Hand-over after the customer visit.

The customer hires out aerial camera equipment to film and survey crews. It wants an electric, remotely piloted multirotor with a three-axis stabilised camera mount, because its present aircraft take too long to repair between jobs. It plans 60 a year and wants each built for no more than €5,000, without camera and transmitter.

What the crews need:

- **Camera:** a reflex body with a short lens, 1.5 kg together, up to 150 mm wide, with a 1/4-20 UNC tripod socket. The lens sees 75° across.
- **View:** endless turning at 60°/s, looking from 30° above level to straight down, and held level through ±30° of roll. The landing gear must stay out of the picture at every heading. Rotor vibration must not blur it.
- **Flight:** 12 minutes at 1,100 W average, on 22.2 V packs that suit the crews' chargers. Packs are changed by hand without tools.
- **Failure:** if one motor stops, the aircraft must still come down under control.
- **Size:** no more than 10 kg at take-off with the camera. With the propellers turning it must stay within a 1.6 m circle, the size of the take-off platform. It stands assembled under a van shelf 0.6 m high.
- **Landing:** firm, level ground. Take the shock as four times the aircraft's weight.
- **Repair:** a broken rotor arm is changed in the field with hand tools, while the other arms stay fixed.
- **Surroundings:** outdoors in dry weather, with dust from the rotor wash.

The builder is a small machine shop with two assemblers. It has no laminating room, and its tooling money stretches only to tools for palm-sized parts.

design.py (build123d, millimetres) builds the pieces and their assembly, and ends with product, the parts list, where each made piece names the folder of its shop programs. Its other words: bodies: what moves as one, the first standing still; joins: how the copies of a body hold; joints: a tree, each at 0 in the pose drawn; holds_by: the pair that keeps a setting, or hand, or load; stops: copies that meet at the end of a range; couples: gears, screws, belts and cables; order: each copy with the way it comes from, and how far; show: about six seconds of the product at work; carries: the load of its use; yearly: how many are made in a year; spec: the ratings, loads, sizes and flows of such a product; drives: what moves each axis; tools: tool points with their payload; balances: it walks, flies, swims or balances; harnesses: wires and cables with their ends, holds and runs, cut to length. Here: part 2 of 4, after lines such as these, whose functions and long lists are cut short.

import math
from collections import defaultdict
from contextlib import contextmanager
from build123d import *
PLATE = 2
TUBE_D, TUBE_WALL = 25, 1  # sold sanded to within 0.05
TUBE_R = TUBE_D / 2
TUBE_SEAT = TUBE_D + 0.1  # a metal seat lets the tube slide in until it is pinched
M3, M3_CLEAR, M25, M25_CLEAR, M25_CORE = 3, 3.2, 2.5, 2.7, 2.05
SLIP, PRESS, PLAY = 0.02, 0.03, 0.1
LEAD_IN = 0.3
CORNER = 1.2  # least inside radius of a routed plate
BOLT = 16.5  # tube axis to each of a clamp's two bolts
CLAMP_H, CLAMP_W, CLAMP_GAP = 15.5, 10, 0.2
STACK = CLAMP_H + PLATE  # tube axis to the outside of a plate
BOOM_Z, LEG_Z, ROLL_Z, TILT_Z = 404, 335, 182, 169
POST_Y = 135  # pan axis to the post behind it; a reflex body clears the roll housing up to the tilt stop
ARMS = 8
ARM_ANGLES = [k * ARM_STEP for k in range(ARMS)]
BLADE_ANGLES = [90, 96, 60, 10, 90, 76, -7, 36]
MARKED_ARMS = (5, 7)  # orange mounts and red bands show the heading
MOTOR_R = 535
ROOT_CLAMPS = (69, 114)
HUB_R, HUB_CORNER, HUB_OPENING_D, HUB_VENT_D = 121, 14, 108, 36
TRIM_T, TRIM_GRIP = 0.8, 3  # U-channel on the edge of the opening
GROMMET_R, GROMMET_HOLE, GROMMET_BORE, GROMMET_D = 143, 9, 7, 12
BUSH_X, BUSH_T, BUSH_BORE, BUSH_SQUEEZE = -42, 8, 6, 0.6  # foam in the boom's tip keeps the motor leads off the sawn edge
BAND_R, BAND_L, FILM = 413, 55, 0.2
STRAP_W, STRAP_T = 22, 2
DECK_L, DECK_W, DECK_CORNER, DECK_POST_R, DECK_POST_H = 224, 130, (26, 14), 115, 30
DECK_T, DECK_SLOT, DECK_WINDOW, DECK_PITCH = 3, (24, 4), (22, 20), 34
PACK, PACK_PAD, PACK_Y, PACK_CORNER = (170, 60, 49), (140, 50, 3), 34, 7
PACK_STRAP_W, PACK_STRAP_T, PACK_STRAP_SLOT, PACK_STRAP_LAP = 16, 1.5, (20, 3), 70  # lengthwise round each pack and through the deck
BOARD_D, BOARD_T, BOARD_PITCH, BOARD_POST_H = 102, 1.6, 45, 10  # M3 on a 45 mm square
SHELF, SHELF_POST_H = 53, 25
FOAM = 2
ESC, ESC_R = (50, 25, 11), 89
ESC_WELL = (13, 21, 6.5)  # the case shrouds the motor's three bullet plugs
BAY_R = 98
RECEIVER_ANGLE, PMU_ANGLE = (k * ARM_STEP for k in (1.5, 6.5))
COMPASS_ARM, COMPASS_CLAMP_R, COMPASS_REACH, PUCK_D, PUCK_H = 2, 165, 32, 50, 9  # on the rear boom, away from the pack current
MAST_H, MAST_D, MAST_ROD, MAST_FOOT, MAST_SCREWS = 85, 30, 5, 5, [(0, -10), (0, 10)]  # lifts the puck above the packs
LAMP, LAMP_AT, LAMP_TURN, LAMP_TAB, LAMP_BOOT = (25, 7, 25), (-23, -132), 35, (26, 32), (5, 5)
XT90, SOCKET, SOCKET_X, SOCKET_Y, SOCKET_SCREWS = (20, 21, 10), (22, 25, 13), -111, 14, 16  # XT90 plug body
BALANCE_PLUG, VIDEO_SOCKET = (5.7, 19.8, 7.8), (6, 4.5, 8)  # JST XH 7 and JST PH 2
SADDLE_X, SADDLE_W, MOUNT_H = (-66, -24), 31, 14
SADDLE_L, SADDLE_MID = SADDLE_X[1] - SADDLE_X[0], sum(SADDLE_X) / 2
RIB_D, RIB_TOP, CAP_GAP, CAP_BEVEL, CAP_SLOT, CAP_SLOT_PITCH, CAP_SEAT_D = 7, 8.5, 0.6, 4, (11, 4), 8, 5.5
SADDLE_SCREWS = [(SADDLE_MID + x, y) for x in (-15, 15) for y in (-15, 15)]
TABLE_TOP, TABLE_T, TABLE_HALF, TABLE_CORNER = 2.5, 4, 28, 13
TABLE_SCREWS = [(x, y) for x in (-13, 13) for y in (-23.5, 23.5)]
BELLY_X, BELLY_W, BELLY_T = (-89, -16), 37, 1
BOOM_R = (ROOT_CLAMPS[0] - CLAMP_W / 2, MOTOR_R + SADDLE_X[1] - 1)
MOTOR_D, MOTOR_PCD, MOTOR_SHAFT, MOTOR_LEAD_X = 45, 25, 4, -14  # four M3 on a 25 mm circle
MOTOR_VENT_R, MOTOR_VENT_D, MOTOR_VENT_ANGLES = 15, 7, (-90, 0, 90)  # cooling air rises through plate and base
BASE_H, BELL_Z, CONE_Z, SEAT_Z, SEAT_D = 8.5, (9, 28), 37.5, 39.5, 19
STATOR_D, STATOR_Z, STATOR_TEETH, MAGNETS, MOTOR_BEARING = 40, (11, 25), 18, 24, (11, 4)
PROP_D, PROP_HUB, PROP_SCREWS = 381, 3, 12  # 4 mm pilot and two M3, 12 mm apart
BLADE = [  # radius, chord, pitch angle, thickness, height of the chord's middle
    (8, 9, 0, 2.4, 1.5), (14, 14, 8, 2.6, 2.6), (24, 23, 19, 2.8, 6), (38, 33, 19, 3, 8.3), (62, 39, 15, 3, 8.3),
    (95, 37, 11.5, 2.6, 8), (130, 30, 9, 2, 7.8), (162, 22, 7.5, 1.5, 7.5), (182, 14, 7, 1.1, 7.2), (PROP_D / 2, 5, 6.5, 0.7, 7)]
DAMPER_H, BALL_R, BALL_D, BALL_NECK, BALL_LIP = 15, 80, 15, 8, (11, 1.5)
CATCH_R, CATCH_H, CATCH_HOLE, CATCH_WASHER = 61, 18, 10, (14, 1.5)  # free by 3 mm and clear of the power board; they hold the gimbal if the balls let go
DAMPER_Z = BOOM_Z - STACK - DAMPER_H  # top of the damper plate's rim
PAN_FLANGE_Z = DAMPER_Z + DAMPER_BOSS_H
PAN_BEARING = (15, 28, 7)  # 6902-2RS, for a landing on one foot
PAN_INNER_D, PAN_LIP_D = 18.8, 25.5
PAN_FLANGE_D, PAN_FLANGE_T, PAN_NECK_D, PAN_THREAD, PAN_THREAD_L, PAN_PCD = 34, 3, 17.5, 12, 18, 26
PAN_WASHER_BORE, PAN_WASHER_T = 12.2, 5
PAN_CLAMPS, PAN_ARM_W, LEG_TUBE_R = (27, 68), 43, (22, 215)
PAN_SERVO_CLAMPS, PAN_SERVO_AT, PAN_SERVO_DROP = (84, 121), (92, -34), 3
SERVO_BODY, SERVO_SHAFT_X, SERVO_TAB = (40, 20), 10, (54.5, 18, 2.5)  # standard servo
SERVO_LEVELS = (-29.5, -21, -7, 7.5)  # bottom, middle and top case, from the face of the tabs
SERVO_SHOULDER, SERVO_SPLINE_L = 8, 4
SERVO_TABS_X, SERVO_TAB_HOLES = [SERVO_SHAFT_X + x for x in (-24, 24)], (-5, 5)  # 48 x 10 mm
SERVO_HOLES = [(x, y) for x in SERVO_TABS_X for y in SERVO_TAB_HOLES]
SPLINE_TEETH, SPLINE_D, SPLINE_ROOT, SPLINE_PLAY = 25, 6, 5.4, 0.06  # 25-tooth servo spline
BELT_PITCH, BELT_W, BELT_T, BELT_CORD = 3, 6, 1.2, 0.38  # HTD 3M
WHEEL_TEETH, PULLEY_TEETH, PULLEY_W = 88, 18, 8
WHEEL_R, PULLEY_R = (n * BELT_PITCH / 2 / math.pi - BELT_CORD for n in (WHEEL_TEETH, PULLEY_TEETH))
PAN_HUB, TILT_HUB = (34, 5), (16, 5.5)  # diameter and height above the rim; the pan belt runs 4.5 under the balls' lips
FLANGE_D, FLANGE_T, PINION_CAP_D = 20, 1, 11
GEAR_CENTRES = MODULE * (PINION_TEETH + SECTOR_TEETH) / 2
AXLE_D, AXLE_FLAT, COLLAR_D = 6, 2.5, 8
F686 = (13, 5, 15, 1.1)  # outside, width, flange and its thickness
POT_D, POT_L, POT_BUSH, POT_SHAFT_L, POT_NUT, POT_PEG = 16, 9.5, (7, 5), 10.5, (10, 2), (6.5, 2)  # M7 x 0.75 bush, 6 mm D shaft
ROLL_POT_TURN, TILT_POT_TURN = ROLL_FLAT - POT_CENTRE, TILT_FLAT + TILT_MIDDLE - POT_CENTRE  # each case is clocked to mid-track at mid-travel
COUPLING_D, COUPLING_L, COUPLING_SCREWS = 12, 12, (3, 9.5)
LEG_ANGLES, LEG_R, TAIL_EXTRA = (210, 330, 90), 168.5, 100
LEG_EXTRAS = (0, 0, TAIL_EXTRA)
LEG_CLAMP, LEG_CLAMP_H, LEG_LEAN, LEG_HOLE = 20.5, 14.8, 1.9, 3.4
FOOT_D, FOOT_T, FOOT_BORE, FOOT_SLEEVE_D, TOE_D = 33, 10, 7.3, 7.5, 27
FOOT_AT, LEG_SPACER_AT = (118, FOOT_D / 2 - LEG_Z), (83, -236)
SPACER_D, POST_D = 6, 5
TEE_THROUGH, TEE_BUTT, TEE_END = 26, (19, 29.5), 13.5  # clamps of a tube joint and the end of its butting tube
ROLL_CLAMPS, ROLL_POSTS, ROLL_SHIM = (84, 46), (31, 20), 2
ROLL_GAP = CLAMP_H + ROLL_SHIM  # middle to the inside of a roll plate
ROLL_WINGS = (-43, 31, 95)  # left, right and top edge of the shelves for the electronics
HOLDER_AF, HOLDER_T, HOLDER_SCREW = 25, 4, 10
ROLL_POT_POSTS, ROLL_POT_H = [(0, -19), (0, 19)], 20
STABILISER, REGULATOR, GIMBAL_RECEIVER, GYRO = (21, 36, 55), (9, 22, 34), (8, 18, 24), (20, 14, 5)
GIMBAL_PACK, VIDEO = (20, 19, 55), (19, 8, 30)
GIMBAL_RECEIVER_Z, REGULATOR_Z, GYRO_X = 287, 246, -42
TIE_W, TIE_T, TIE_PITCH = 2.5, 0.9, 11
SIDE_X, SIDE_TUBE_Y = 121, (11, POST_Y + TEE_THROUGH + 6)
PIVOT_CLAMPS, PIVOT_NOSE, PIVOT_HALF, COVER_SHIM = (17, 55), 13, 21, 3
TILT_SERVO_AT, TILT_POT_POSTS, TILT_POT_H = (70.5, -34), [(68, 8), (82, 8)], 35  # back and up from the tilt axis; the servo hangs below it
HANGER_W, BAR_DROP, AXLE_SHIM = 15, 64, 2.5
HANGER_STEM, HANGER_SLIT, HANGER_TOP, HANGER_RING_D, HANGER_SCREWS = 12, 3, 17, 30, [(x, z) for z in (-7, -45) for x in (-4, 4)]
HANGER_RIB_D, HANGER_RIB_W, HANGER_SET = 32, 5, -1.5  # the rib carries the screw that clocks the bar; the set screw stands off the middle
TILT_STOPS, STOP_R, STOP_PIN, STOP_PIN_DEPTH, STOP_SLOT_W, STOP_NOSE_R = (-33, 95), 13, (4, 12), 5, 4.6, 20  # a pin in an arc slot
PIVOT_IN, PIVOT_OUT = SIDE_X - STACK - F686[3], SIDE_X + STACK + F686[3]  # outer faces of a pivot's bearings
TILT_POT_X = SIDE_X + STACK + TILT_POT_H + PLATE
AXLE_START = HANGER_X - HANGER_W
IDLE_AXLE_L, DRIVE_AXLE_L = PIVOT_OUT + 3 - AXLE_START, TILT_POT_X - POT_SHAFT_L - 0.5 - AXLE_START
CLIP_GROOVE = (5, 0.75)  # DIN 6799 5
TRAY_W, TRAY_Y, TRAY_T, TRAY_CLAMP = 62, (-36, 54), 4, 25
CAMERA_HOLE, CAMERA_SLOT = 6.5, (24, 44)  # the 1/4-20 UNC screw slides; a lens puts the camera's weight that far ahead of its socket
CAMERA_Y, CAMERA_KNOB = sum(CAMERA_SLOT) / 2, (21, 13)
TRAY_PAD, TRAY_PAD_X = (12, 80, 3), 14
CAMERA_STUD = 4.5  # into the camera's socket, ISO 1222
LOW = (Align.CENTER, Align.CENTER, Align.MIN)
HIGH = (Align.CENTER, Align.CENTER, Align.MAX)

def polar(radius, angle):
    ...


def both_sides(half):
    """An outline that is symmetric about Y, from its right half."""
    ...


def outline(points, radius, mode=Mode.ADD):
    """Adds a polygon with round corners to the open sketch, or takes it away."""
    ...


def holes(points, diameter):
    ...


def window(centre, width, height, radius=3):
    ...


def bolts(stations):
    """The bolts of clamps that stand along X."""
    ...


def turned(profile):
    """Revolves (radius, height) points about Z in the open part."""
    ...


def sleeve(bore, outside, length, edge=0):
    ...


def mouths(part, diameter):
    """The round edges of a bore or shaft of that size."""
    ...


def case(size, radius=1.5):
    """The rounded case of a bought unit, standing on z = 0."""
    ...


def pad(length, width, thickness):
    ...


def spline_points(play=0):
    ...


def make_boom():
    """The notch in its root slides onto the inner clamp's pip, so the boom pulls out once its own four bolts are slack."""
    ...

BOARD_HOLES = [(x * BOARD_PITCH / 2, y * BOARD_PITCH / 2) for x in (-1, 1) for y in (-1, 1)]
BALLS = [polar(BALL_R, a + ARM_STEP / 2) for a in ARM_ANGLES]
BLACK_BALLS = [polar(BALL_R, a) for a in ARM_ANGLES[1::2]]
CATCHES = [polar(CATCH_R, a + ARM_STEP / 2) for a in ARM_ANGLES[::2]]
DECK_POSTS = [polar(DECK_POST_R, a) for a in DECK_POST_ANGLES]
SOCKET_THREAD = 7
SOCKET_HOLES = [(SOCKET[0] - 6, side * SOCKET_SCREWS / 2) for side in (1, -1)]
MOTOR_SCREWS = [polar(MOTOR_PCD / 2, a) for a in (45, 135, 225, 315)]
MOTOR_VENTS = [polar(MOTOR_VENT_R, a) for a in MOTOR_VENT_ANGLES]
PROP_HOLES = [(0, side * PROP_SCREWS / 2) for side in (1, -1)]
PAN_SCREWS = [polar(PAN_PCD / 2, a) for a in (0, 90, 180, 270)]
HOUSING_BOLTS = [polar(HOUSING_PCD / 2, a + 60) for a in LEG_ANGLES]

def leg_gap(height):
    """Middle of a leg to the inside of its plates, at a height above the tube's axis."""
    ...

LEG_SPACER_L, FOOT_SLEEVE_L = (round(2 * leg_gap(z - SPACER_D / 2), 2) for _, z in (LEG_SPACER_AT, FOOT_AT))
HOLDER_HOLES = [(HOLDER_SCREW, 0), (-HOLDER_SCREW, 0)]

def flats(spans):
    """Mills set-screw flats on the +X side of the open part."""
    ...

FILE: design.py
def make_coupling():
    with BuildPart() as part:
        add(sleeve(AXLE_D, COUPLING_D, COUPLING_L, LEAD_IN))
        with BuildSketch(Plane.YZ):
            with Locations(*[(0, z) for z in COUPLING_SCREWS]):
                Circle(M3 / 2)
        extrude(amount=COUPLING_D, mode=Mode.SUBTRACT)
    return part.part


def pot_seat(turn):
    Circle((POT_BUSH[0] + 0.2) / 2, mode=Mode.SUBTRACT)
    holes([polar(POT_PEG[0], turn)], POT_PEG[1] + 0.1)  # the peg keeps the case from turning


def make_roll_pot_bracket():
    end = ROLL_POT_POSTS[1][1] + 5
    with BuildPart() as part:
        with BuildSketch():
            outline(both_sides([(4.5, end), (11, 0), (4.5, -end)]), 4)
            holes(ROLL_POT_POSTS, M3_CLEAR)
            pot_seat(ROLL_POT_TURN)
        extrude(amount=PLATE)
    return part.part


# ================================================================ tilt axis and cradle
def pivot_nose():
    front = PIVOT_CLAMPS[0] - 6
    return [(front, PIVOT_HALF), (-PIVOT_NOSE, 9), (-PIVOT_NOSE, -9), (front, -PIVOT_HALF)]


def pivot_holes():
    Circle((F686[0] + SLIP) / 2, mode=Mode.SUBTRACT)
    holes(bolts(PIVOT_CLAMPS), M3_CLEAR)
    window((sum(PIVOT_CLAMPS) / 2, 0), 22, 22, 5)


def make_pivot_plate():
    end = PIVOT_CLAMPS[1] + 5.5
    with BuildPart() as part:
        with BuildSketch():
            outline(pivot_nose() + [(end, -PIVOT_HALF), (end, PIVOT_HALF)], 4)
            pivot_holes()
        extrude(amount=PLATE)
    return part.part


def make_tilt_stop_plate():
    """The inner plate of the driven pivot; the ends of its slot stop the hanger's pin."""
    end, short = PIVOT_CLAMPS[1] + 5.5, math.degrees((STOP_SLOT_W - STOP_PIN[0]) / 2 / STOP_R)
    with BuildPart() as part:
        with BuildSketch() as face:
            with Locations((end, 0)):
                Rectangle(end + STOP_NOSE_R, 2 * PIVOT_HALF, align=(Align.MAX, Align.CENTER))
            fillet(face.vertices().group_by(Axis.X)[0], STOP_NOSE_R)
            fillet(face.vertices().group_by(Axis.X)[-1], 4)
            pivot_holes()
            with BuildLine(mode=Mode.PRIVATE) as sweep:
                CenterArc((0, 0), STOP_R, 90 + TILT_STOPS[0] + short, TILT_STOPS[1] - TILT_STOPS[0] - 2 * short)
            SlotArc(sweep.edge(), STOP_SLOT_W, mode=Mode.SUBTRACT)
        extrude(amount=PLATE)
    return part.part


def make_tilt_servo_plate():
    x, y = TILT_SERVO_AT
    with BuildPart() as part:
        with BuildSketch():
            outline(pivot_nose() + [(x - 48, -PIVOT_HALF), (x - 40, y - 15), (x + 20, y - 15), (x + 20, 13), (x - 10, PIVOT_HALF)], 4)
            pivot_holes()
            holes(TILT_POT_POSTS, M3_CLEAR)
            window((x - SERVO_SHAFT_X, y), SERVO_BODY[0] + 1.6, SERVO_BODY[1] + 0.6, CORNER)
            with Locations(*[(x - u, y + v) for u, v in SERVO_HOLES]):
                SlotCenterToCenter(1.6, M3_CLEAR, mode=Mode.SUBTRACT)  # the servo slides to tension the belt
        extrude(amount=PLATE)
    return part.part


def make_tilt_pot_bracket():
    (near, high), (far, _) = TILT_POT_POSTS
    with BuildPart() as part:
        with BuildSketch():
            outline([(-9, -9), (10, -9), (near - 8, high - 6), (far + 5, high - 6), (far + 5, high + 6), (near - 8, high + 6), (-9, 9)], 4)
            holes(TILT_POT_POSTS, M3_CLEAR)
            pot_seat(TILT_POT_TURN)
        extrude(amount=PLATE)
    return part.part


IDLE_FLATS = [(HANGER_W / 2 - 4, HANGER_W / 2 + 4)]
DRIVE_FLATS = IDLE_FLATS + [(PIVOT_OUT + 1 - AXLE_START, DRIVE_AXLE_L)]


def axle(length):
    """Hardened to bear the stalled servo, and ground to slide in the bearings."""
    with BuildPart() as part:
        Cylinder((AXLE_D - SLIP) / 2, length, align=LOW)
        chamfer(mouths(part, AXLE_D - SLIP), LEAD_IN)
    return part.part


def make_idle_axle():
    with BuildPart() as part:
        add(axle(IDLE_AXLE_L))
        with BuildSketch(Plane.XY.offset(PIVOT_OUT - AXLE_START)):
            Circle(AXLE_D)
            Circle(CLIP_GROOVE[0] / 2, mode=Mode.SUBTRACT)
        extrude(amount=CLIP_GROOVE[1], mode=Mode.SUBTRACT)
        flats(IDLE_FLATS)
    return part.part


def make_drive_axle():
    with BuildPart() as part:
        add(axle(DRIVE_AXLE_L))
        flats(DRIVE_FLATS)
    return part.part


def hanger_face(ring=HANGER_RING_D):
    with BuildSketch() as face:
        with Locations((0, HANGER_TOP)):
            Rectangle(HANGER_STEM, BAR_DROP + HANGER_TOP, align=(Align.CENTER, Align.MAX))
        with Locations((0, -BAR_DROP)):
            Circle(ring / 2)
        fillet(face.vertices().group_by(Axis.Y)[-2], 5.5)
        fillet(face.vertices().group_by(Axis.Y)[-1], 3.5)
    return face.sketch


def make_hanger():
    """One slit joins both bores; two screws across each end of it pinch the axle and the bar."""
    with BuildPart() as part:
        extrude(hanger_face(), amount=HANGER_W / 2, both=True)
        extrude(hanger_face(HANGER_RIB_D), amount=HANGER_RIB_W / 2, both=True)
        Hole(AXLE_D / 2)
        with Locations((0, -BAR_DROP)):
            Hole(TUBE_SEAT / 2)
        chamfer(mouths(part, AXLE_D) + mouths(part, TUBE_SEAT), LEAD_IN)
        with Locations((0, STOP_R, HANGER_W / 2)):
            CounterBoreHole((STOP_PIN[0] - 0.2) / 2, (STOP_PIN[0] - SLIP) / 2, STOP_PIN_DEPTH, STOP_PIN_DEPTH + 0.5)
        with Locations((0, -BAR_DROP / 2)):
            Box(HANGER_SLIT, BAR_DROP, HANGER_W, mode=Mode.SUBTRACT)
        for side, diameter in ((-1, M3_CLEAR), (1, M3)):
            with BuildSketch(Plane.YZ):
                with Locations(*[(y, z) for z, y in HANGER_SCREWS]):
                    Circle(diameter / 2)
            extrude(amount=side * HANGER_STEM, mode=Mode.SUBTRACT)
        with BuildSketch(Plane.XZ):
            with Locations((0, HANGER_SET)):
                Circle(M3 / 2)
        extrude(amount=-HANGER_TOP, mode=Mode.SUBTRACT)
        with BuildSketch(Plane.XZ.offset(BAR_DROP)):
            Circle(M25 / 2)
        extrude(amount=HANGER_RIB_D, mode=Mode.SUBTRACT)
    return part.part


TRAY_SCREWS = bolts((TRAY_CLAMP, -TRAY_CLAMP))


def make_camera_tray():
    with BuildPart() as part:
        with BuildSketch():
            with Locations((0, sum(TRAY_Y) / 2)):
                RectangleRounded(TRAY_W, TRAY_Y[1] - TRAY_Y[0], 6)
            holes(TRAY_SCREWS, M3)
            with Locations((0, CAMERA_Y)):
                SlotCenterToCenter(CAMERA_SLOT[1] - CAMERA_SLOT[0], CAMERA_HOLE, rotation=90, mode=Mode.SUBTRACT)
        extrude(amount=TRAY_T)
    return part.part


def make_tray_pad():
    return pad(*TRAY_PAD)


# ================================================================ bought units
MOTOR_TUBE_D = MOTOR_BEARING[0] + 3
MOTOR_BEARING_Z = (2, STATOR_Z[1] + 1 - MOTOR_BEARING[1])


def make_motor_base():
    rim, seat, post = MOTOR_D / 2, MOTOR_BEARING[0] / 2, MOTOR_TUBE_D / 2
    low, high = MOTOR_BEARING_Z[0] + MOTOR_BEARING[1], MOTOR_BEARING_Z[1]
    with BuildPart() as part:
        turned([(seat, 0), (rim - 3, 0), (rim - 2, 3.5), (rim, 4), (rim, 5.8), (rim - 0.5, 6.2), (rim, 6.6), (rim, BASE_H), (rim - 2, BASE_H), (rim - 2, 6),
                (post, 6), (post, STATOR_Z[1] + 1), (seat, STATOR_Z[1] + 1), (seat, high), (seat - 1, high), (seat - 1, low), (seat, low)])
        with Locations(*MOTOR_SCREWS):
            Hole(M3 / 2)
        with Locations(*MOTOR_VENTS):
            Hole(MOTOR_VENT_D / 2)
        with BuildSketch():
            with PolarLocations(rim + 3, 12, 15):
                Circle(6.5)  # flutes in the skirt
        extrude(amount=3.2, mode=Mode.SUBTRACT)
    return part.part


def make_motor_stator():
    """Laminated teeth with their coils"""
    height = STATOR_Z[1] - STATOR_Z[0]
    with BuildPart() as part:
        with BuildSketch(Plane.XY.offset(STATOR_Z[0])):
            Circle(STATOR_D / 2)
            with PolarLocations(STATOR_D / 2, STATOR_TEETH, 180 / STATOR_TEETH):
                Rectangle(12, 1.2, mode=Mode.SUBTRACT)
            Circle(MOTOR_TUBE_D / 2, mode=Mode.SUBTRACT)
        extrude(amount=height)
        with BuildSketch(Plane.XY.offset(STATOR_Z[0] - 2)):
            with PolarLocations(15, STATOR_TEETH):
                Rectangle(7, 3.4)
        extrude(amount=height + 4)
    return part.part


def make_motor_bell():
    """Steel flux ring."""
    with BuildPart() as part:
        with Locations((0, 0, BELL_Z[0])):
            add(sleeve(MOTOR_D - 2, MOTOR_D, BELL_Z[1] - BELL_Z[0]))
        with BuildSketch(Plane.XY.offset(STATOR_Z[0])):
            with PolarLocations(STATOR_D / 2 + 1.1, MAGNETS):
                Rectangle(1.4, 4.2)
        extrude(amount=STATOR_Z[1] - STATOR_Z[0])
    return part.part


def make_motor_cap():
    """The bell's windowed cone with the propeller seat and the shaft."""
    rim, shaft, top = MOTOR_D / 2, (MOTOR_SHAFT - 2 * SLIP) / 2, BELL_Z[1]
    with BuildPart() as part:
        turned([(0, 1), (shaft + 1, 1), (shaft + 1, MOTOR_BEARING_Z[0] - 0.1), (shaft, MOTOR_BEARING_Z[0] - 0.1), (shaft, STATOR_Z[1] + 1.1), (shaft + 1, STATOR_Z[1] + 1.1),
                (shaft + 1, top + 3), (SEAT_D / 2, top + 3), (SEAT_D / 2 + 1, CONE_Z - 2.5), (rim - 2, top), (rim, top), (rim, top + 1.5), (SEAT_D / 2 + 1.5, CONE_Z),
                (SEAT_D / 2, CONE_Z), (SEAT_D / 2, SEAT_Z), (shaft, SEAT_Z), (shaft, SEAT_Z + PROP_HUB), (0, SEAT_Z + PROP_HUB)])
        with BuildSketch(Plane.XY.offset(top + 0.5)):
            with PolarLocations(0, 5):
                outline([(12, -3), (20, -6.5), (20, 6.5), (12, 3)], 2)
        extrude(amount=CONE_Z - top, mode=Mode.SUBTRACT)
        with Locations(*[(x, y, SEAT_Z) for x, y in PROP_HOLES]):
            Cylinder(M3 / 2, 7, align=HIGH, mode=Mode.SUBTRACT)
    return part.part


def make_propeller(hand):
    """15 x 5.5 inch; hand 1 turns anticlockwise seen from above."""
    sections = []
    for radius, chord, pitch, thick, height in BLADE:
        plane = Plane.YZ.offset(radius).location * Pos(0, height) * Rot(0, 0, hand * pitch)
        back = [(hand * chord * u, thick * v) for u, v in ((0.5, 0), (0.42, 0.4), (0.15, 0.65), (-0.2, 0.48), (-0.5, 0))]
        belly = [(hand * chord * u, thick * v) for u, v in ((-0.5, 0), (-0.2, -0.22), (0.15, -0.35), (0.42, -0.27), (0.5, 0))]
        sections.append(plane * Face(Wire([Edge.make_spline([Vector(p) for p in side], parameters=run)
                                           for side, run in ((back, [0, 0.14, 0.4, 0.72, 1]), (belly, [0, 0.28, 0.6, 0.86, 1]))])))
    with BuildPart() as blade:
        loft(sections)
    with BuildPart() as part:
        Cylinder(SEAT_D / 2 + 0.5, PROP_HUB, align=LOW, rotation=(0, 0, 90))
        with PolarLocations(0, 2):
            add(blade.part)
        Hole(MOTOR_SHAFT / 2)
        with Locations(*PROP_HOLES):
            Hole(M3_CLEAR / 2)
    return part.part


PACK_EDGE = [(PACK[0] / 2, 0), (PACK[0] / 2, PACK[2]), (8 - PACK[0] / 2, PACK[2]), (-PACK[0] / 2, PACK[2] - 14), (-PACK[0] / 2, 14), (8 - PACK[0] / 2, 0)]


def make_flight_pack():
    """The sleeve is drawn in round the tabs at the end where the leads leave."""
    with BuildPart() as part:
        with BuildSketch(Plane.XZ):
            outline(PACK_EDGE, PACK_CORNER)
        extrude(amount=PACK[1] / 2, both=True)
        fillet(part.faces().filter_by(Axis.Y).edges(), 5)
    return part.part


def make_pack_strap():
    """Drawn tight round pack, pad and deck; its end is folded back through a ring on top."""
    under = -PACK_PAD[2] - DECK_T
    with BuildSketch() as wrapped:
        Polygon((PACK[0] / 2, under), *PACK_EDGE[1:4], (-PACK[0] / 2, under), align=None)
        fillet(wrapped.vertices().filter_by(lambda v: v.Y > 0), PACK_CORNER)
    with BuildPart() as part:
        with BuildSketch(Plane.XZ):
            add(wrapped.sketch)
            offset(amount=PACK_STRAP_T)
            with Locations((0, PACK[2])):
                Rectangle(PACK_STRAP_LAP, 2 * PACK_STRAP_T, align=(Align.CENTER, Align.MIN))
            add(wrapped.sketch, mode=Mode.SUBTRACT)
        extrude(amount=PACK_STRAP_W / 2, both=True)
        with BuildSketch(Plane.XY.offset(PACK[2])):
            with Locations((PACK_STRAP_LAP / 2, 0)):
                RectangleRounded(10, PACK_STRAP_W + 6, 3)
        extrude(amount=2.5)
    return part.part


def make_esc():
    with BuildPart() as part:
        add(case(ESC))
        with Locations((3, 0, ESC[2])):
            with GridLocations(0, 4, 1, 5):
                Box(32, 2, 3, mode=Mode.SUBTRACT)  # finned heat spreader
        with Locations((ESC[0] / 2, 0, ESC[2] / 2)):
            Box(*ESC_WELL, align=(Align.MAX, Align.CENTER, Align.CENTER), mode=Mode.SUBTRACT)
    return part.part


def make_pack_socket():
    """Its mouth is at the origin, facing -X; it hangs under z = 0."""
    with BuildPart() as part:
        Box(*SOCKET, align=(Align.MIN, Align.CENTER, Align.MAX))
        fillet(part.edges().filter_by(Axis.X).group_by(Axis.Z)[0], 2)
        with Locations((0, 0, -SOCKET[2] / 2)):
            Box(XT90[0], XT90[1] - 2, XT90[2] - 2, mode=Mode.SUBTRACT)
        with Locations(*SOCKET_HOLES):
            Cylinder(M25 / 2, SOCKET_THREAD, align=HIGH, mode=Mode.SUBTRACT)
    return part.part


def make_pack_plug():
    with BuildPart() as part:
        Box(*XT90, align=(Align.MAX, Align.CENTER, Align.CENTER))
        fillet(part.edges().filter_by(Axis.X), 3)
        Box(XT90[0], XT90[1] - 2, XT90[2] - 2)
    return part.part


def make_status_lamp():
    """A lid with a diamond window, and a micro USB socket in the side."""
    with BuildPart() as part:
        Box(*LAMP, align=HIGH)
        fillet(part.edges().filter_by(Axis.Y), 4)
        chamfer(part.faces().filter_by(Axis.Y).edges(), 0.6)
        front = Plane((0, -LAMP[1] / 2, -LAMP[2] / 2), (1, 0, 0), (0, -1, 0))
        with BuildSketch(front):
            RectangleRounded(9, 9, 2, rotation=45)
            Circle(2.5, mode=Mode.SUBTRACT)
        extrude(amount=-0.8, mode=Mode.SUBTRACT)
        with BuildSketch(front.offset(-1.2)):
            Rectangle(LAMP[0], LAMP[2])
            RectangleRounded(LAMP[0] - 0.6, LAMP[2] - 0.6, 3.7, mode=Mode.SUBTRACT)
        extrude(amount=-0.3, mode=Mode.SUBTRACT)
        with Locations((-LAMP[0] / 2, 0.5, -LAMP[2] / 2 + 3)):
            Box(10, 2.5, 7.5, mode=Mode.SUBTRACT)
        Cylinder((LAMP_BOOT[0] - PLAY) / 2, LAMP_BOOT[1], align=LOW)  # the lead's boot lines the hole in the plate
    return part.part


def make_edge_trim():
    edge = HUB_OPENING_D / 2
    with BuildPart() as part:
        turned([(edge - TRIM_T, -TRIM_T), (edge + TRIM_GRIP, -TRIM_T), (edge + TRIM_GRIP, 0), (edge, 0), (edge, PLATE), (edge + TRIM_GRIP, PLATE),
                (edge + TRIM_GRIP, PLATE + TRIM_T), (edge - TRIM_T, PLATE + TRIM_T)])
    return part.part


def make_compass():
    with BuildPart() as part:
        Cylinder(PUCK_D / 2, PUCK_H, align=LOW)
        fillet(part.edges().group_by(Axis.Z)[-1], 5)
    return part.part


def make_compass_mast():
    """A carbon rod between an aluminium foot and seat."""
    rim, rod = MAST_D / 2, MAST_ROD / 2
    with BuildPart() as part:
        turned([(0, 0), (rim, 0), (rim, MAST_FOOT), (rod + 2, MAST_FOOT), (rod + 2, 16), (rod, 16), (rod, MAST_H - 12), (rod + 2, MAST_H - 12),
                (rod + 2, MAST_H - 2), (rim, MAST_H - 2), (rim, MAST_H), (0, MAST_H)])
        with Locations(*MAST_SCREWS):
            Cylinder(M3 / 2, MAST_FOOT, align=LOW, mode=Mode.SUBTRACT)
    return part.part


def make_grommet():
    """As it sits in the boom's wall; the boom lies along X."""
    with BuildPart() as part:
        with BuildSketch(Plane.YZ):
            Circle(TUBE_R + 1.2)
            Circle(TUBE_R - TUBE_WALL - 1, mode=Mode.SUBTRACT)
        extrude(amount=GROMMET_D, both=True)
        Cylinder(GROMMET_D / 2, TUBE_D, align=LOW, mode=Mode.INTERSECT)
        add(Plane((BOOM_R[0] - GROMMET_R, 0, 0), (0, 0, 1), (1, 0, 0)) * make_boom(), mode=Mode.SUBTRACT)
        Hole(GROMMET_BORE / 2)
    return part.part


def make_strap():
    """A hook-and-loop strap wrapped round the right motor mount; the boom lies along X."""
    top, low = MOUNT_H, -MOUNT_H - BELLY_T
    wrapped = both_sides([(BELLY_W / 2, low), (BELLY_W / 2, -MOUNT_H), (SADDLE_W / 2, top - CAP_BEVEL), (SADDLE_W / 2 - CAP_BEVEL, top)])
    with BuildPart() as part:
        with BuildSketch(Plane.YZ):
            Polygon(*wrapped, align=None)
            offset(amount=STRAP_T)
            Polygon(*wrapped, align=None, mode=Mode.SUBTRACT)
        extrude(amount=STRAP_W / 2, both=True)
    return part.part


def make_damper_ball():
    neck, lip, half = BALL_NECK / 2, BALL_LIP[0] / 2, DAMPER_H / 2
    end = half + PLATE + BALL_LIP[1]
    with BuildPart() as part:
        with BuildSketch(Plane.XZ):
            with BuildLine():
                for s in (1, -1):
                    Polyline((lip - 0.5, s * (half - 2)), (lip + 1, s * (half - 1.5)), (lip + 1, s * half), (neck, s * half), (neck, s * (half + PLATE)),
                             (lip, s * (half + PLATE)), (lip - 0.5, s * end), (2.5, s * end), (2.5, s * (half - 2.5)))
                ThreePointArc((lip - 0.5, half - 2), (BALL_D / 2, 0), (lip - 0.5, 2 - half))
                ThreePointArc((2.5, half - 2.5), (BALL_D / 2 - 2, 0), (2.5, 2.5 - half))
            make_face()
        revolve(axis=Axis.Z)
    return part.part


def make_servo_section(level):
    """Bottom lid (0), aluminium motor case (1) or gear case with tabs (2); the output stands on Z."""
    low, high = SERVO_LEVELS[level:level + 2]
    with BuildPart() as part:
        with BuildSketch(Plane.XY.offset(low)):
            with Locations((SERVO_SHAFT_X, 0)):
                RectangleRounded(*SERVO_BODY, 2)
        extrude(amount=high - low)
        if level == 2:
            with BuildSketch():
                with Locations((SERVO_SHAFT_X, 0)):
                    RectangleRounded(*SERVO_TAB[:2], 2)
                holes(SERVO_HOLES, M3_CLEAR)
            extrude(amount=-SERVO_TAB[2])
            Cylinder(COLLAR_D / 2 + SLIP, high, align=LOW, mode=Mode.SUBTRACT)
    return part.part


def make_servo_output():
    with BuildPart() as part:
        with Locations((0, 0, SERVO_SHOULDER)):
            Cylinder(COLLAR_D / 2, SERVO_SHOULDER - 0.1, align=HIGH)
        with BuildSketch(Plane.XY.offset(SERVO_SHOULDER)):
            Polygon(*spline_points(SPLINE_PLAY), align=None)
        extrude(amount=SERVO_SPLINE_L)
        with Locations((0, 0, SERVO_SHOULDER + SERVO_SPLINE_L)):
            Cylinder(M3 / 2, 7, align=HIGH, mode=Mode.SUBTRACT)
    return part.part


def make_belt(servo_at):
    """Round the large pulley at the origin and the servo's."""
    centres, heading = math.hypot(*servo_at), math.degrees(math.atan2(servo_at[1], servo_at[0]))
    wrap = math.degrees(math.acos((WHEEL_R - PULLEY_R) / centres))
    small = Vector(servo_at)
    with BuildPart() as part:
        with BuildSketch():
            for grow, mode in ((BELT_T, Mode.ADD), (0, Mode.SUBTRACT)):
                large = [Vector(polar(WHEEL_R + grow, heading + a)) for a in (wrap, 180, -wrap)]
                little = [small + Vector(polar(PULLEY_R + grow, heading + a)) for a in (-wrap, 0, wrap)]
                with BuildLine():
                    ThreePointArc(*large)
                    Line(large[2], little[0])
                    ThreePointArc(*little)
                    Line(little[2], large[0])
                make_face(mode=mode)
        extrude(amount=BELT_W / 2, both=True)
    return part.part


BALL_ROW = [(4.1, 1.5), (5.3, 2.5), (4.1, 3.5)]


def make_flanged_ring():
    outside, width, flange, thick = F686
    with BuildPart() as part:
        bore = BALL_ROW[0][0] + 0.05
        turned([(bore, 0.2), (outside / 2 - 0.5, 0.2), (outside / 2 - 0.5, 0), (flange / 2, 0), (flange / 2, thick), (outside / 2, thick), (outside / 2, width), (bore, width),
                *[(r + 0.05, z) for r, z in reversed(BALL_ROW)]])
    return part.part


def make_flanged_inner_ring():
    rim, width = BALL_ROW[0][0], F686[1]
    with BuildPart() as part:
        turned([(AXLE_D / 2, 0), (rim, 0), *BALL_ROW, (rim, width), (AXLE_D / 2, width)])
    return part.part


def make_pan_outer_ring():
    _, outside, width = PAN_BEARING
    bore, land = PAN_INNER_D / 2 + 0.05, outside / 2 - 1.45
    with BuildPart() as part:
        turned([(bore, 0.3), (land, 0.3), (land, 0), (outside / 2, 0), (outside / 2, width), (land, width), (land, width - 0.3), (bore, width - 0.3)])
    return part.part


def make_pot_case():
    """The bush points to -Z from the mounting face."""
    with BuildPart() as part:
        Cylinder(POT_D / 2, POT_L, align=LOW)
        chamfer(part.edges().group_by(Axis.Z)[-1], 1)
        with Locations((0, -POT_D / 2, 0.5)):
            Box(10, 6, 4, align=LOW)  # solder tags
        Cylinder(POT_BUSH[0] / 2, POT_BUSH[1], align=HIGH)
        with Locations((POT_PEG[0], 0)):
            Cylinder(POT_PEG[1] / 2, PLATE - 0.3, align=HIGH)
        Cylinder(AXLE_D / 2 + SLIP, 2 * POT_BUSH[1], mode=Mode.SUBTRACT)
    return part.part


def make_pot_shaft():
    with BuildPart() as part:
        with Locations((0, 0, -POT_SHAFT_L)):
            Cylinder((AXLE_D - SLIP) / 2, POT_SHAFT_L + POT_BUSH[1] - 0.1, align=LOW)
        flats([(-POT_SHAFT_L, -POT_BUSH[1] - 0.5)])
    return part.part


def make_saddle_case(size):
    """A small case on foam tape that beds onto a tube; the tube lies along X, the case on +Z."""
    with BuildPart() as part:
        with Locations((0, 0, TUBE_R - 1.5)):
            add(case((size[0], size[1], size[2] + 1.5), 1))
        Cylinder(TUBE_R, 2 * size[0], rotation=(0, 90, 0), mode=Mode.SUBTRACT)
    return part.part


def make_gyro_tie():
    """A cable tie drawn tight round the gyro and the cross tube, which lies along X."""
    corner = Vector(GYRO[1] / 2, TUBE_R + GYRO[2])
    touch = polar(TUBE_R, math.degrees(math.atan2(corner.Y, corner.X) - math.acos(TUBE_R / corner.length)))
    points = both_sides([touch, (corner.X, corner.Y)])
    with BuildSketch() as wrapped:
        with BuildLine():
            Polyline(*points)
            ThreePointArc(points[-1], (0, -TUBE_R), points[0])
        make_face()
    with BuildPart() as part:
        with BuildSketch(Plane.YZ):
            add(wrapped.sketch)
            offset(amount=TIE_T)
            with Locations((TUBE_R + 2, 0)):
                Rectangle(3.6, 4.5)
            add(wrapped.sketch, mode=Mode.SUBTRACT)
        extrude(amount=TIE_W / 2, both=True)
    return part.part


def make_video_transmitter():
    with BuildPart() as part:
        add(case(VIDEO, 1))
        with Locations((4, 0, 0)):
            Cylinder(2.5, 14, align=HIGH)  # stub aerial
    return part.part


def make_camera_screw():
    """1/4-20 UNC screw with a fluted knob, a coin slot and a neck for its keeper."""
    neck, tip, rim, high = TRAY_T + CLIP_GROOVE[1], TRAY_T + TRAY_PAD[2] + CAMERA_STUD, CAMERA_KNOB[0] / 2, CAMERA_KNOB[1]
    with BuildPart() as part:
        turned([(0, -high), (rim - 1, -high), (rim, 1 - high), (rim, 0), (3.175, 0), (3.175, TRAY_T), (2.5, TRAY_T), (2.5, neck), (3.175, neck),
                (3.175, tip - 0.5), (2.6, tip), (0, tip)])
        with PolarLocations(rim + 1, 8):
            Hole(2.5)
        with Locations((0, 0, -high)):
            Box(12, 2.4, 6, mode=Mode.SUBTRACT)
    return part.part


# ================================================================ standard parts
def hex_socket(top, across, depth):
    with BuildSketch(Plane.XY.offset(top)) as key:
        RegularPolygon(across / 2, 6, major_radius=False)
    extrude(key.sketch, amount=-depth, mode=Mode.SUBTRACT)

def make_button_screw(d, length):
    head, high, key = {3: (5.7, 1.65, 2), 2.5: (4.7, 1.4, 1.5)}[d]
    with BuildPart() as part:
        with BuildSketch(Plane.XZ):
            with BuildLine():
                Polyline((0.42 * d, high), (0, high), (0, -length), (d / 2, -length), (d / 2, 0), (head / 2, 0), (head / 2, 0.25))
                RadiusArc((0.42 * d, high), (head / 2, 0.25), d)
            make_face()
        revolve(axis=Axis.Z)
        hex_socket(high, key, 0.6 * high)
    return part.part


def make_cap_screw(d, length):
    head, key = {3: (5.5, 2.5), 2.5: (4.5, 2)}[d]
    with BuildPart() as part:
        turned([(0, -length), (d / 2, -length), (d / 2, 0), (head / 2, 0), (head / 2, 0.9 * d), (head / 2 - 0.1 * d, d), (0, d)])
        hex_socket(d, key, 0.55 * d)
    return part.part


def make_set_screw(length):
    with BuildPart() as part:
        turned([(0, -length), (1.15, -length), (M3 / 2, 0.35 - length), (M3 / 2, 0), (0, 0)])
        hex_socket(0, 1.5, 1.5)
    return part.part


def make_dowel(d, length):
    with BuildPart() as part:
        Cylinder(d / 2, length, align=LOW)
        chamfer(mouths(part, d), d / 10)
    return part.part


def make_nut(d, across, high, overall=0):
    """A plain nut, or one with a nylon insert up to its overall height."""
    with BuildPart() as part:
        with BuildSketch():
            RegularPolygon(across / 2, 6, major_radius=False)
        extrude(amount=high)
        if overall:
            with Locations((0, 0, high)):
                Cone(0.47 * across, 0.4 * across, overall - high, align=LOW)
        Hole(d / 2)
    return part.part


def make_e_clip():
    with BuildPart() as part:
        with BuildSketch():
            Circle(5.5)
            Circle(CLIP_GROOVE[0] / 2, mode=Mode.SUBTRACT)
            Rectangle(6, 4.1, align=(Align.MIN, Align.CENTER), mode=Mode.SUBTRACT)
        extrude(amount=0.7)
    return part.part


STUD_L, POST_THREAD = 6, 8


def make_standoff(length, stud=False):
    """M3 hexagon pillar, tapped at z = 0, and tapped or studded at its other end."""
    with BuildPart() as part:
        with BuildSketch():
            RegularPolygon(POST_D / 2, 6, major_radius=False)
        extrude(amount=length)
        Cylinder(M3 / 2, POST_THREAD, align=LOW, mode=Mode.SUBTRACT)
        with Locations((0, 0, length)):
            if stud:
                Cylinder(M3 / 2, STUD_L, align=LOW)
            else:
                Cylinder(M3 / 2, POST_THREAD, align=HIGH, mode=Mode.SUBTRACT)
    return part.part


# ================================================================ where every copy goes, in the order of assembly
X, Y, Z = Vector(1, 0, 0), Vector(0, 1, 0), Vector(0, 0, 1)
FLIP, ACROSS = Rot(180, 0, 0), Rot(0, 0, 90)
places, bodies, joins, order = defaultdict(list), defaultdict(list), [], []
benches = [order]


def frame(origin, x, z):
    return Plane(origin, x, z).location


def lift(height):
    return Pos(0, 0, height)


def spot(at, *point):
    return [round(v, 3) for v in (at * Pos(*point)).position]


def way(at, *direction):
    return [round(v, 6) for v in (at * Pos(*direction)).position - at.position]


def copy(piece, at, body):
    places[piece].append(at)
    bodies[body].append(f"{piece}-{len(places[piece])}")
    return bodies[body][-1]


def step(names, source, travel):
    benches[-1].append({"put": names, "from": list(source), "travel": travel})
    return names


def put(piece, spots, body, source, travel=50):
    """Copies of one piece that go in together, all from one side."""
    return step([copy(piece, at, body) for at in spots], source, travel)


def fasten(piece, spots, body, travel=15):
    """Screws and nuts come in along their own axis. Every thread without a lock nut gets medium threadlocker."""
    return put(piece, spots, body, way(spots[0], 0, 0, 1), travel)


def join(kind, names, others):
    """Joins each copy to its partner, or all of them to one."""
    joins.extend([name, others[k * len(others) // len(names)], kind] for k, name in enumerate(names))


@contextmanager
def aside(name, source, travel=60):
    """A sub-assembly that is built on the bench and then goes in whole."""
    benches.append([])
    yield
    steps = benches.pop()
    benches[-1].append({"group": name, "steps": steps})
    step(["@" + name], source, travel)


def halves(stations, side, body, piece="Clamp half", keyed=()):
    """The clamp halves on the side of the bolts' heads (1) or of the nuts (-1); those at the keyed stations have the pip."""
    return [copy(f"Keyed {piece.lower()}" if k in keyed else piece, at if side > 0 else at * FLIP, body) for k, at in enumerate(stations)]


def bolt_spots(stations):
    return [at * Pos(side * BOLT, 0) for at in stations for side in (1, -1)]


def stand_bolts(spots, body, head=STACK, length=40):
    """A clamp's bolts go through its first plate before all else, and locate what is threaded onto them."""
    fasten(f"Screw M3x{length}", [at * lift(head) for at in spots], body, length + 2)


def thread_on(stations, side, body, piece="Clamp half", keyed=()):
    step(halves(stations, side, body, piece, keyed), way(stations[0], 0, 0, -1), 45)


def nut_up(spots, body, face=STACK):
    fasten("Lock nut M3", [at * FLIP * lift(face) for at in spots], body, 8)


def first_cheek(name, plate, at, stations, body, keyed=(), length=40):
    """A plate with its bolts and first clamp halves is offered to the tube as one."""
    with aside(name, way(stations[0], 0, 0, 1), 45):
        cheek = put(plate, [at], body, Z)
        stand_bolts(bolt_spots(stations), body, length=length)
        thread_on(stations, 1, body, keyed=keyed)
    return cheek


ARM = [Rot(0, 0, a) * lift(BOOM_Z) for a in ARM_ANGLES]
TIP = [at * Pos(MOTOR_R, 0) for at in ARM]
MOTOR = [at * lift(TABLE_TOP + PLATE) for at in TIP]
ESC_AT = [at * Pos(ESC_R, 0, STACK) for at in ARM]
HUB_TOP = BOOM_Z + STACK
BOARD_Z = BOOM_Z - CLAMP_H + BOARD_POST_H
SHELF_Z = BOARD_Z + BOARD_T + SHELF_POST_H
DECK_Z = HUB_TOP + DECK_POST_H
PACK_AT = [Pos(0, side * PACK_Y, DECK_Z + DECK_T + PACK_PAD[2]) for side in (-1, 1)]
SOCKET_AT = [Pos(SOCKET_X, side * SOCKET_Y, DECK_Z) for side in (-1, 1)]
BALANCE_AT = [Pos(SOCKET_X - 16, side * (PACK_Y + 24), HUB_TOP) for side in (-1, 1)]
CONTROLLER_AT = lift(SHELF_Z + PLATE + FOAM)  # its inertial sensors lie on the yaw axis, square to the nose and out of the rotor wash
RECEIVER_AT, PMU_AT = (Rot(0, 0, a) * Pos(BAY_R, 0, HUB_TOP) for a in (RECEIVER_ANGLE, PMU_ANGLE))
MAST_AT = ARM[COMPASS_ARM] * Pos(COMPASS_CLAMP_R + COMPASS_REACH, 0, STACK)
COMPASS_AT = MAST_AT * lift(MAST_H)
LEG_TUBE = [Rot(0, 0, a) * lift(LEG_Z) for a in LEG_ANGLES]
ROLL = frame((0, POST_Y, ROLL_Z), X, -Y)
PAN_SERVO = LEG_TUBE[0] * Pos(*PAN_SERVO_AT, CLAMP_H - PAN_SERVO_DROP)
ROLL_SERVO = ROLL * Pos(0, -GEAR_CENTRES, -ROLL_GAP - PLATE) * Rot(0, 0, -90)
ROLL_POT = ROLL * FLIP * lift(ROLL_GAP + 2 * PLATE + ROLL_POT_H)
TILT = frame((0, 0, TILT_Z), Y, X)
TILT_SERVO = TILT * Pos(*TILT_SERVO_AT, SIDE_X + CLAMP_H) * Rot(0, 0, 180)
TILT_POT = TILT * lift(TILT_POT_X)
STABILISER_AT = Pos(ROLL_WINGS[0] + STABILISER[0] / 2, POST_Y + ROLL_GAP - STABILISER[1] / 2, ROLL_Z + ROLL_WINGS[2] - STABILISER[2])
REGULATOR_AT = Pos(ROLL_WINGS[1] - REGULATOR[0] / 2, POST_Y + ROLL_GAP - REGULATOR[1] / 2, REGULATOR_Z - REGULATOR[2] / 2)
GIMBAL_PACK_AT = Pos(0, POST_Y + ROLL_GAP + PLATE + GIMBAL_PACK[1] / 2, ROLL_Z + ROLL_POSTS[0] + 4)
VIDEO_AT = Pos(ROLL_WINGS[0] + VIDEO[0] / 2 + 1, POST_Y + ROLL_GAP + PLATE + VIDEO[1] / 2, REGULATOR_Z - 4)
VIDEO_SOCKET_AT = Pos(17, POST_Y - ROLL_GAP - PLATE - VIDEO_SOCKET[1] / 2, ROLL_Z - VIDEO_SOCKET[2])
ALONG_X = frame((0, 0, 0), Z, X)  # lays a tube, which is built along Z, along X


def build_hub(body="airframe"):
    under, catch_top = BOOM_Z - STACK, PAN_FLANGE_Z + CATCH_H
    lower = put("Lower plate", [lift(under)], body, Z)
    put("Board standoff", [Pos(*p, under + PLATE) for p in BOARD_HOLES], body, Z)
    fasten("Screw M3x6", [Pos(*p, under) * FLIP for p in BOARD_HOLES], body)
    for k, p in enumerate(CATCHES):  # they hang in the plate by their washers until the damper plate comes
        with aside(f"catch {k + 1}", Z):
            put("Catch standoff", [Pos(*p, PAN_FLANGE_Z)], body, Z)
            put("Catch washer", [Pos(*p, catch_top)], body, Z)
            fasten("Screw M3x8", [Pos(*p, catch_top + CATCH_WASHER[1])], body)
    with aside("power board", Z):  # its four feed wires are soldered in on the bench; all else plugs in
        put("Power board", [lift(BOARD_Z)], body, Z)
    put("Shelf standoff", [Pos(*p, SHELF_Z) * FLIP for p in BOARD_HOLES], body, Z)
    stations = [at * Pos(r, 0) * ACROSS * FLIP for at in ARM for r in ROOT_CLAMPS]
    stand_bolts(bolt_spots(stations), body)
    thread_on(stations, 1, body, "Root clamp half", range(0, len(stations), 2))
    thread_on(stations, -1, body, "Root clamp half")
    with aside("upper plate", Z):
        upper = put("Upper plate", [lift(HUB_TOP - PLATE)], body, Z)
        join("snap", put("Edge trim", [lift(HUB_TOP - PLATE)], body, Z), upper)
        put("Deck standoff", [Pos(*p, HUB_TOP) for p in DECK_POSTS], body, Z)
        fasten("Screw M3x8", [Pos(*p, HUB_TOP - PLATE) * FLIP for p in DECK_POSTS], body)
    nut_up(bolt_spots(stations), body)  # finger tight until each boom has slid home on its pip
    booms = []
    for k, (at, tip) in enumerate(zip(ARM, TIP)):
        with aside(f"boom {k + 1}", way(at, 1, 0, 0), 70):
            booms += put("Boom", [at * Pos(BOOM_R[0], 0) * ALONG_X], body, Z)
            join("snap", put("Grommet", [at * Pos(GROMMET_R, 0)], body, Z), booms[-1:])
            join("press", put("Boom bush", [tip * Pos(BUSH_X, 0) * ALONG_X], body, way(at, 1, 0, 0), 25), booms[-1:])
    for piece, points in (("Damper ball", BALLS), ("Black damper ball", BLACK_BALLS)):
        join("snap", put(piece, [Pos(*p, DAMPER_Z + DAMPER_H / 2) for p in points], body, -Z), lower)
    for k in MARKED_ARMS:  # the film is wrapped round the boom, not slid on
        join("glue", put("Heading band", [ARM[k] * Pos(BAND_R - BAND_L / 2, 0) * ALONG_X], body, way(ARM[k], 1, 0, 0), 140), [booms[k]])


def build_tips(body="airframe"):
    colours = ["Orange" if k in MARKED_ARMS else "Black" for k in range(ARMS)]
    booms = [f"Boom-{k + 1}" for k in range(ARMS)]
    for k, (colour, at) in enumerate(zip(colours, TIP)):
        with aside(f"mount {k + 1}", -Z, 40):
            base = put(f"{colour} mount base", [at], body, Z)
            join("press", put("Mount pin", [at * Pos(SADDLE_MID, 0, -MOUNT_H)], body, -Z, 10), base)
        join("clamp", base, [booms[k]])
    join("clamp", step([copy(f"{colour} mount cap", at, body) for colour, at in zip(colours, TIP)], Z, 40), booms)
    fasten("Cap screw M2.5x12", [at * Pos(*p, RIB_TOP) for at in TIP for p in SADDLE_SCREWS], body, 20)
    put("Belly plate", [at * lift(-MOUNT_H - BELLY_T) for at in TIP], body, -Z)
    fasten("Screw M2.5x6", [at * Pos(*p, -MOUNT_H - BELLY_T) * FLIP for at in TIP for p in SADDLE_SCREWS], body)
    for k, at in enumerate(MOTOR):
        with aside(f"motor {k + 1}", Z):
            spun = at * Rot(0, 0, BLADE_ANGLES[k] - ARM_ANGLES[k])
            fixed = [copy("Motor base", at, body), copy("Motor stator", at, body), *[copy("Motor bearing", at * lift(z), body) for z in MOTOR_BEARING_Z]]
            step(fixed + [copy(piece, spun, f"rotor {k + 1}") for piece in ("Motor bell", "Motor cap")], Z, 50)
            put("Motor plate", [at * lift(-PLATE)], body, -Z)
            fasten("Screw M3x6", [at * Pos(*p, -PLATE) * FLIP for p in MOTOR_SCREWS], body)
    fasten("Screw M2.5x6", [at * Pos(*p) for at in MOTOR for p in TABLE_SCREWS], body, 50)
    strap = [copy("Spare strap", TIP[0] * Pos(SADDLE_MID, 0), body)]
    order.append({"put": strap, "in_place": "wound"})
    join("tie", strap, ["Black mount cap-1"])


def build_avionics(body="airframe"):
    top = ["Upper plate-1"]  # "glue" on electronics is double-sided foam tape, which peels off for service
    join("glue", put("Speed controller", ESC_AT, body, Z), top)
    shelf = put("Shelf", [lift(SHELF_Z)], body, Z)
    fasten("Screw M3x8", [Pos(*p, SHELF_Z + PLATE) for p in BOARD_HOLES], body)
    foam = put("Foam pad", [CONTROLLER_AT * lift(-FOAM)], body, Z)
    join("glue", foam, shelf)
    join("glue", put("Flight controller", [CONTROLLER_AT], body, Z), foam)
    join("glue", put("Flight receiver", [RECEIVER_AT], body, Z) + put("Flight regulator", [PMU_AT], body, Z), top)
    station = ARM[COMPASS_ARM] * Pos(COMPASS_CLAMP_R, 0)
    stations = [station * ACROSS]
    with aside("compass", Z, 45):
        put("Compass plate", [station * lift(CLAMP_H)], body, Z)
        mast = put("Compass mast", [MAST_AT], body, Z)
        fasten("Screw M3x8", [MAST_AT * Pos(*p, -PLATE) * FLIP for p in MAST_SCREWS], body)
        stand_bolts(bolt_spots(stations), body)
        thread_on(stations, 1, body)
    thread_on(stations, -1, body)
    nut_up(bolt_spots(stations), body, CLAMP_H)
    join("glue", put("Compass", [COMPASS_AT], body, Z), mast)
    join("glue", put("Status lamp", [Pos(*LAMP_AT, BOOM_Z - STACK) * Rot(0, 0, LAMP_TURN)], body, -Z), ["Lower plate-1"])
    put("Pack socket", SOCKET_AT, body, -X, 20)  # soldered to the feeds in the open, before the deck covers them
    with aside("deck", Z, 20):
        deck = put("Battery deck", [lift(DECK_Z)], body, Z)
        join("glue", put("Pack pad", [at * lift(-PACK_PAD[2]) for at in PACK_AT], body, Z), deck)
    fasten("Screw M3x8", [Pos(*p, DECK_Z + DECK_T) for p in DECK_POSTS], body)
    fasten("Screw M2.5x8", [at * Pos(*p, DECK_T) for at in SOCKET_AT for p in SOCKET_HOLES], body)


def fit_servo(at, kind, body, output, stand_off=0, turn=0):
    """The servo comes up to its plate from behind; four screws go through plate and tabs into two nut bars."""
    sections = [copy(f"{kind} {section}", at, body) for section in ("lid", "motor case", "gear case")]
    step(sections + [copy(f"{kind} output", at * Rot(0, 0, turn), output)], way(at, 0, 0, -1), 20)
    put("Nut bar", [at * Pos(x, 0, -SERVO_TAB[2]) for x in SERVO_TABS_X], body, way(at, 0, 0, -1), 10)
    fasten(f"Screw M3x{12 if stand_off else 10}", [at * Pos(*p, stand_off + PLATE) for p in SERVO_HOLES], body)


def fit_servo_pulley(at, body):
    out, seat = way(at, 0, 0, 1), SERVO_SHOULDER + FLANGE_T
    put("Pulley flange", [at * lift(SERVO_SHOULDER)], body, out, 15)
    put("Servo pulley", [at * lift(seat)], body, out, 15)


def cap_servo_pulley(at, body):
    top = at * lift(SERVO_SHOULDER + FLANGE_T + PULLEY_W)
    put("Pulley cap", [top], body, way(at, 0, 0, 1), 15)
    fasten("Screw M3x12", [top * lift(FLANGE_T)], body)


def fit_bearing(size, at, outer_body, inner_body, source):
    return step([copy(f"{size} outer ring", at, outer_body), copy(f"{size} inner ring", at, inner_body)], source, 35)[:1]


def build_pan(body="pan"):
    """From here on the craft lies on its deck."""
    wheel_z = DAMPER_Z - PLATE - PAN_HUB[1] - PULLEY_W
    with aside("pan head", -Z):
        plate = put("Damper plate", [lift(DAMPER_Z - PLATE)], "airframe", Z)
        put("Pan shaft", [lift(PAN_FLANGE_Z)], "airframe", Z, 85)
        put("Pan pulley", [lift(wheel_z)], "airframe", -Z, 85)
        fasten("Screw M3x12", [Pos(*p, PAN_FLANGE_Z + PAN_FLANGE_T) for p in PAN_SCREWS], "airframe")
    join("snap", [name for name in bodies["airframe"] if "damper ball" in name.lower()], plate)
    fasten("Screw M3x10", [Pos(*p, DAMPER_Z - PLATE) * FLIP for p in CATCHES], "airframe")
    # The endless belt goes round the shaft before the hub. It is walked over the small pulley's cap with the servo slid inward
    put("Pan belt", [Rot(0, 0, LEG_ANGLES[0]) * lift(wheel_z + PULLEY_W / 2)], body, -Z, 80)
    with aside("pan hub", -Z, 80):
        floor, width = LEG_Z - CLAMP_H, PAN_BEARING[2]
        stations = [at * Pos(r, 0) * ACROSS for at in LEG_TUBE for r in PAN_CLAMPS]
        spots, inner = bolt_spots(stations) + [Pos(*p, LEG_Z) for p in HOUSING_BOLTS], range(0, len(stations), 2)
        put("Pan plate", [lift(LEG_Z + CLAMP_H)], body, -Z)
        stand_bolts(spots, body)
        put("Pan housing", [lift(floor)], body, -Z)
        fit_bearing("6902", lift(LEG_Z + CLAMP_H - width), body, "airframe", -Z)
        put("Outer spacer", [lift(floor + width)], body, -Z)
        put("Inner spacer", [lift(floor + width)], "airframe", -Z)
        fit_bearing("6902", lift(floor), body, "airframe", -Z)
        thread_on(stations, 1, body, keyed=inner)
        roots = [at * Pos(LEG_TUBE_R[0], 0) * ALONG_X for at in LEG_TUBE]
        put("Leg tube", roots[:2], body, -Z)  # their outer ends lie on blocks until the nuts are on
        put("Tail tube", roots[2:], body, -Z)
        thread_on(stations, -1, body, keyed=inner)
        put("Pan plate", [lift(floor - PLATE)], body, -Z)
        nut_up(spots, body)
        stations = [LEG_TUBE[0] * Pos(r, 0) * ACROSS for r in PAN_SERVO_CLAMPS]
        first_cheek("pan servo plate", "Pan servo plate", LEG_TUBE[0] * lift(CLAMP_H), stations, body)
        thread_on(stations, -1, body)
        nut_up(bolt_spots(stations), body, CLAMP_H)
        put("Servo spacer", [PAN_SERVO * Pos(*p) for p in SERVO_HOLES], body, -Z)
        fit_servo(PAN_SERVO, "Pan servo", body, "pan servo", PAN_SERVO_DROP)
        fit_servo_pulley(PAN_SERVO, "pan servo")
        cap_servo_pulley(PAN_SERVO, "pan servo")
    put("Pan washer", [lift(floor - PAN_WASHER_T)], "airframe", -Z)
    fasten("Pan nut", [lift(floor - PAN_WASHER_T) * FLIP], "airframe", 25)  # 8 N m, against a key in the shaft's end


def build_legs(body="pan"):
    slope = math.tan(math.radians(LEG_LEAN))
    rows = [([(x, z) for x in (-LEG_CLAMP, LEG_CLAMP)], 40) for z in (BOLT, -BOLT)] + [([LEG_SPACER_AT], 25), ([FOOT_AT], 18)]
    for k, (tube_at, extra) in enumerate(zip(LEG_TUBE, LEG_EXTRAS)):
        leg = tube_at * Pos(LEG_R + extra, 0) * Plane.XZ.location
        heads = 1 if way(leg, 0, 0, 1)[1] <= 0 else -1  # the bolt heads face forward
        front, back, station = way(leg, 0, 0, heads), way(leg, 0, 0, -heads), frame((0, 0, 0), Y, heads * Z)
        stations = [leg * Pos(x, 0) * station for x in (-LEG_CLAMP, LEG_CLAMP)]
        plates = [leg * lift(side * LEG_CLAMP_H) * Rot(side * LEG_LEAN, 0, 0) * lift(min(0, side * PLATE)) for side in (heads, -heads)]
        bolt_rows = [([leg * Pos(*p) * station * ACROSS for p in points], leg_gap(points[0][1]) + PLATE + 2 * slope, length) for points, length in rows]
        with aside(f"leg {k + 1}", front, 45):
            put("Leg plate", plates[:1], body, back)
            for spots, face, length in bolt_rows:
                stand_bolts(spots, body, face, length)
            thread_on(stations, 1, body, "Leg clamp half")
            put("Leg spacer", [leg * Pos(*LEG_SPACER_AT, -LEG_SPACER_L / 2)], body, back, 30)
            core = put("Foot sleeve", [leg * Pos(*FOOT_AT, -FOOT_SLEEVE_L / 2)], body, back, 25)
            join("press", put("Foot", [leg * Pos(*FOOT_AT, -FOOT_T / 2)], body, back, 25), core)
        thread_on(stations, -1, body, "Leg clamp half")
        put("Leg plate", plates[1:], body, back, 25)
        for spots, face, _ in bolt_rows:
            nut_up(spots, body, face)


def tee_joint(name, at, second_tube, tube_at, body):
    """The first cheek goes onto the tube that is in place, and the second tube is laid into it."""
    stations = [at * Pos(side * TEE_THROUGH, 0) * ACROSS for side in (1, -1)] + [at * Pos(0, -y) for y in TEE_BUTT]
    first_cheek(name, "Tee plate", at * lift(CLAMP_H), stations, body, keyed=[3])
    put(second_tube, [tube_at], body, way(at, 0, 0, -1), 40)
    thread_on(stations, -1, body)
    put("Tee plate", [at * lift(-STACK)], body, way(at, 0, 0, -1), 25)
    nut_up(bolt_spots(stations), body)


def set_screws(at, heights, length, body):
    """They bear on flats on the +X side of a shaft along Z."""
    fasten(f"Set screw M3x{length}", [at * frame((AXLE_FLAT + length, 0, z), Z, X) for z in heights], body, length + 8)


def fit_pot(axis, at, flat_turn, case_turn, bracket, posts, body, moving):
    """Coupling first; then the potentiometer, on its bracket, slides into it."""
    out, shaft = way(at, 0, 0, 1), at * Rot(0, 0, flat_turn)
    coupling = shaft * lift(-POT_BUSH[1] - 0.5 - COUPLING_L)
    put("Coupling", [coupling], moving, out, 25)
    with aside(f"{axis} potentiometer", out, 20):
        step([copy("Pot case", at * Rot(0, 0, case_turn), body), copy("Pot shaft", shaft, moving)], out, 20)
        put(bracket, [at * lift(-PLATE)], body, way(at, 0, 0, -1), 20)
        fasten("Pot nut", [at * FLIP * lift(PLATE) * ACROSS], body)
    fasten("Screw M3x8", [at * Pos(*p) for p in posts], body)
    set_screws(coupling, COUPLING_SCREWS, 4, moving)


def fit_holder(side):
    """The bearing and its holder on the outside of the front (1) or rear (-1) roll plate."""
    face = (ROLL if side > 0 else ROLL * FLIP) * lift(ROLL_GAP + PLATE)
    holder = put("Bearing holder", [face], "pan", -side * Y)
    join("glue", fit_bearing("F686", face * lift(-F686[3]), "pan", "roll", side * Y), holder)
    fasten("Screw M2.5x8", [face * Pos(*p, HOLDER_T) for p in HOLDER_HOLES], "pan")
    fasten("Nut M2.5", [face * Pos(*p, -PLATE) * FLIP * ACROSS for p in HOLDER_HOLES], "pan")
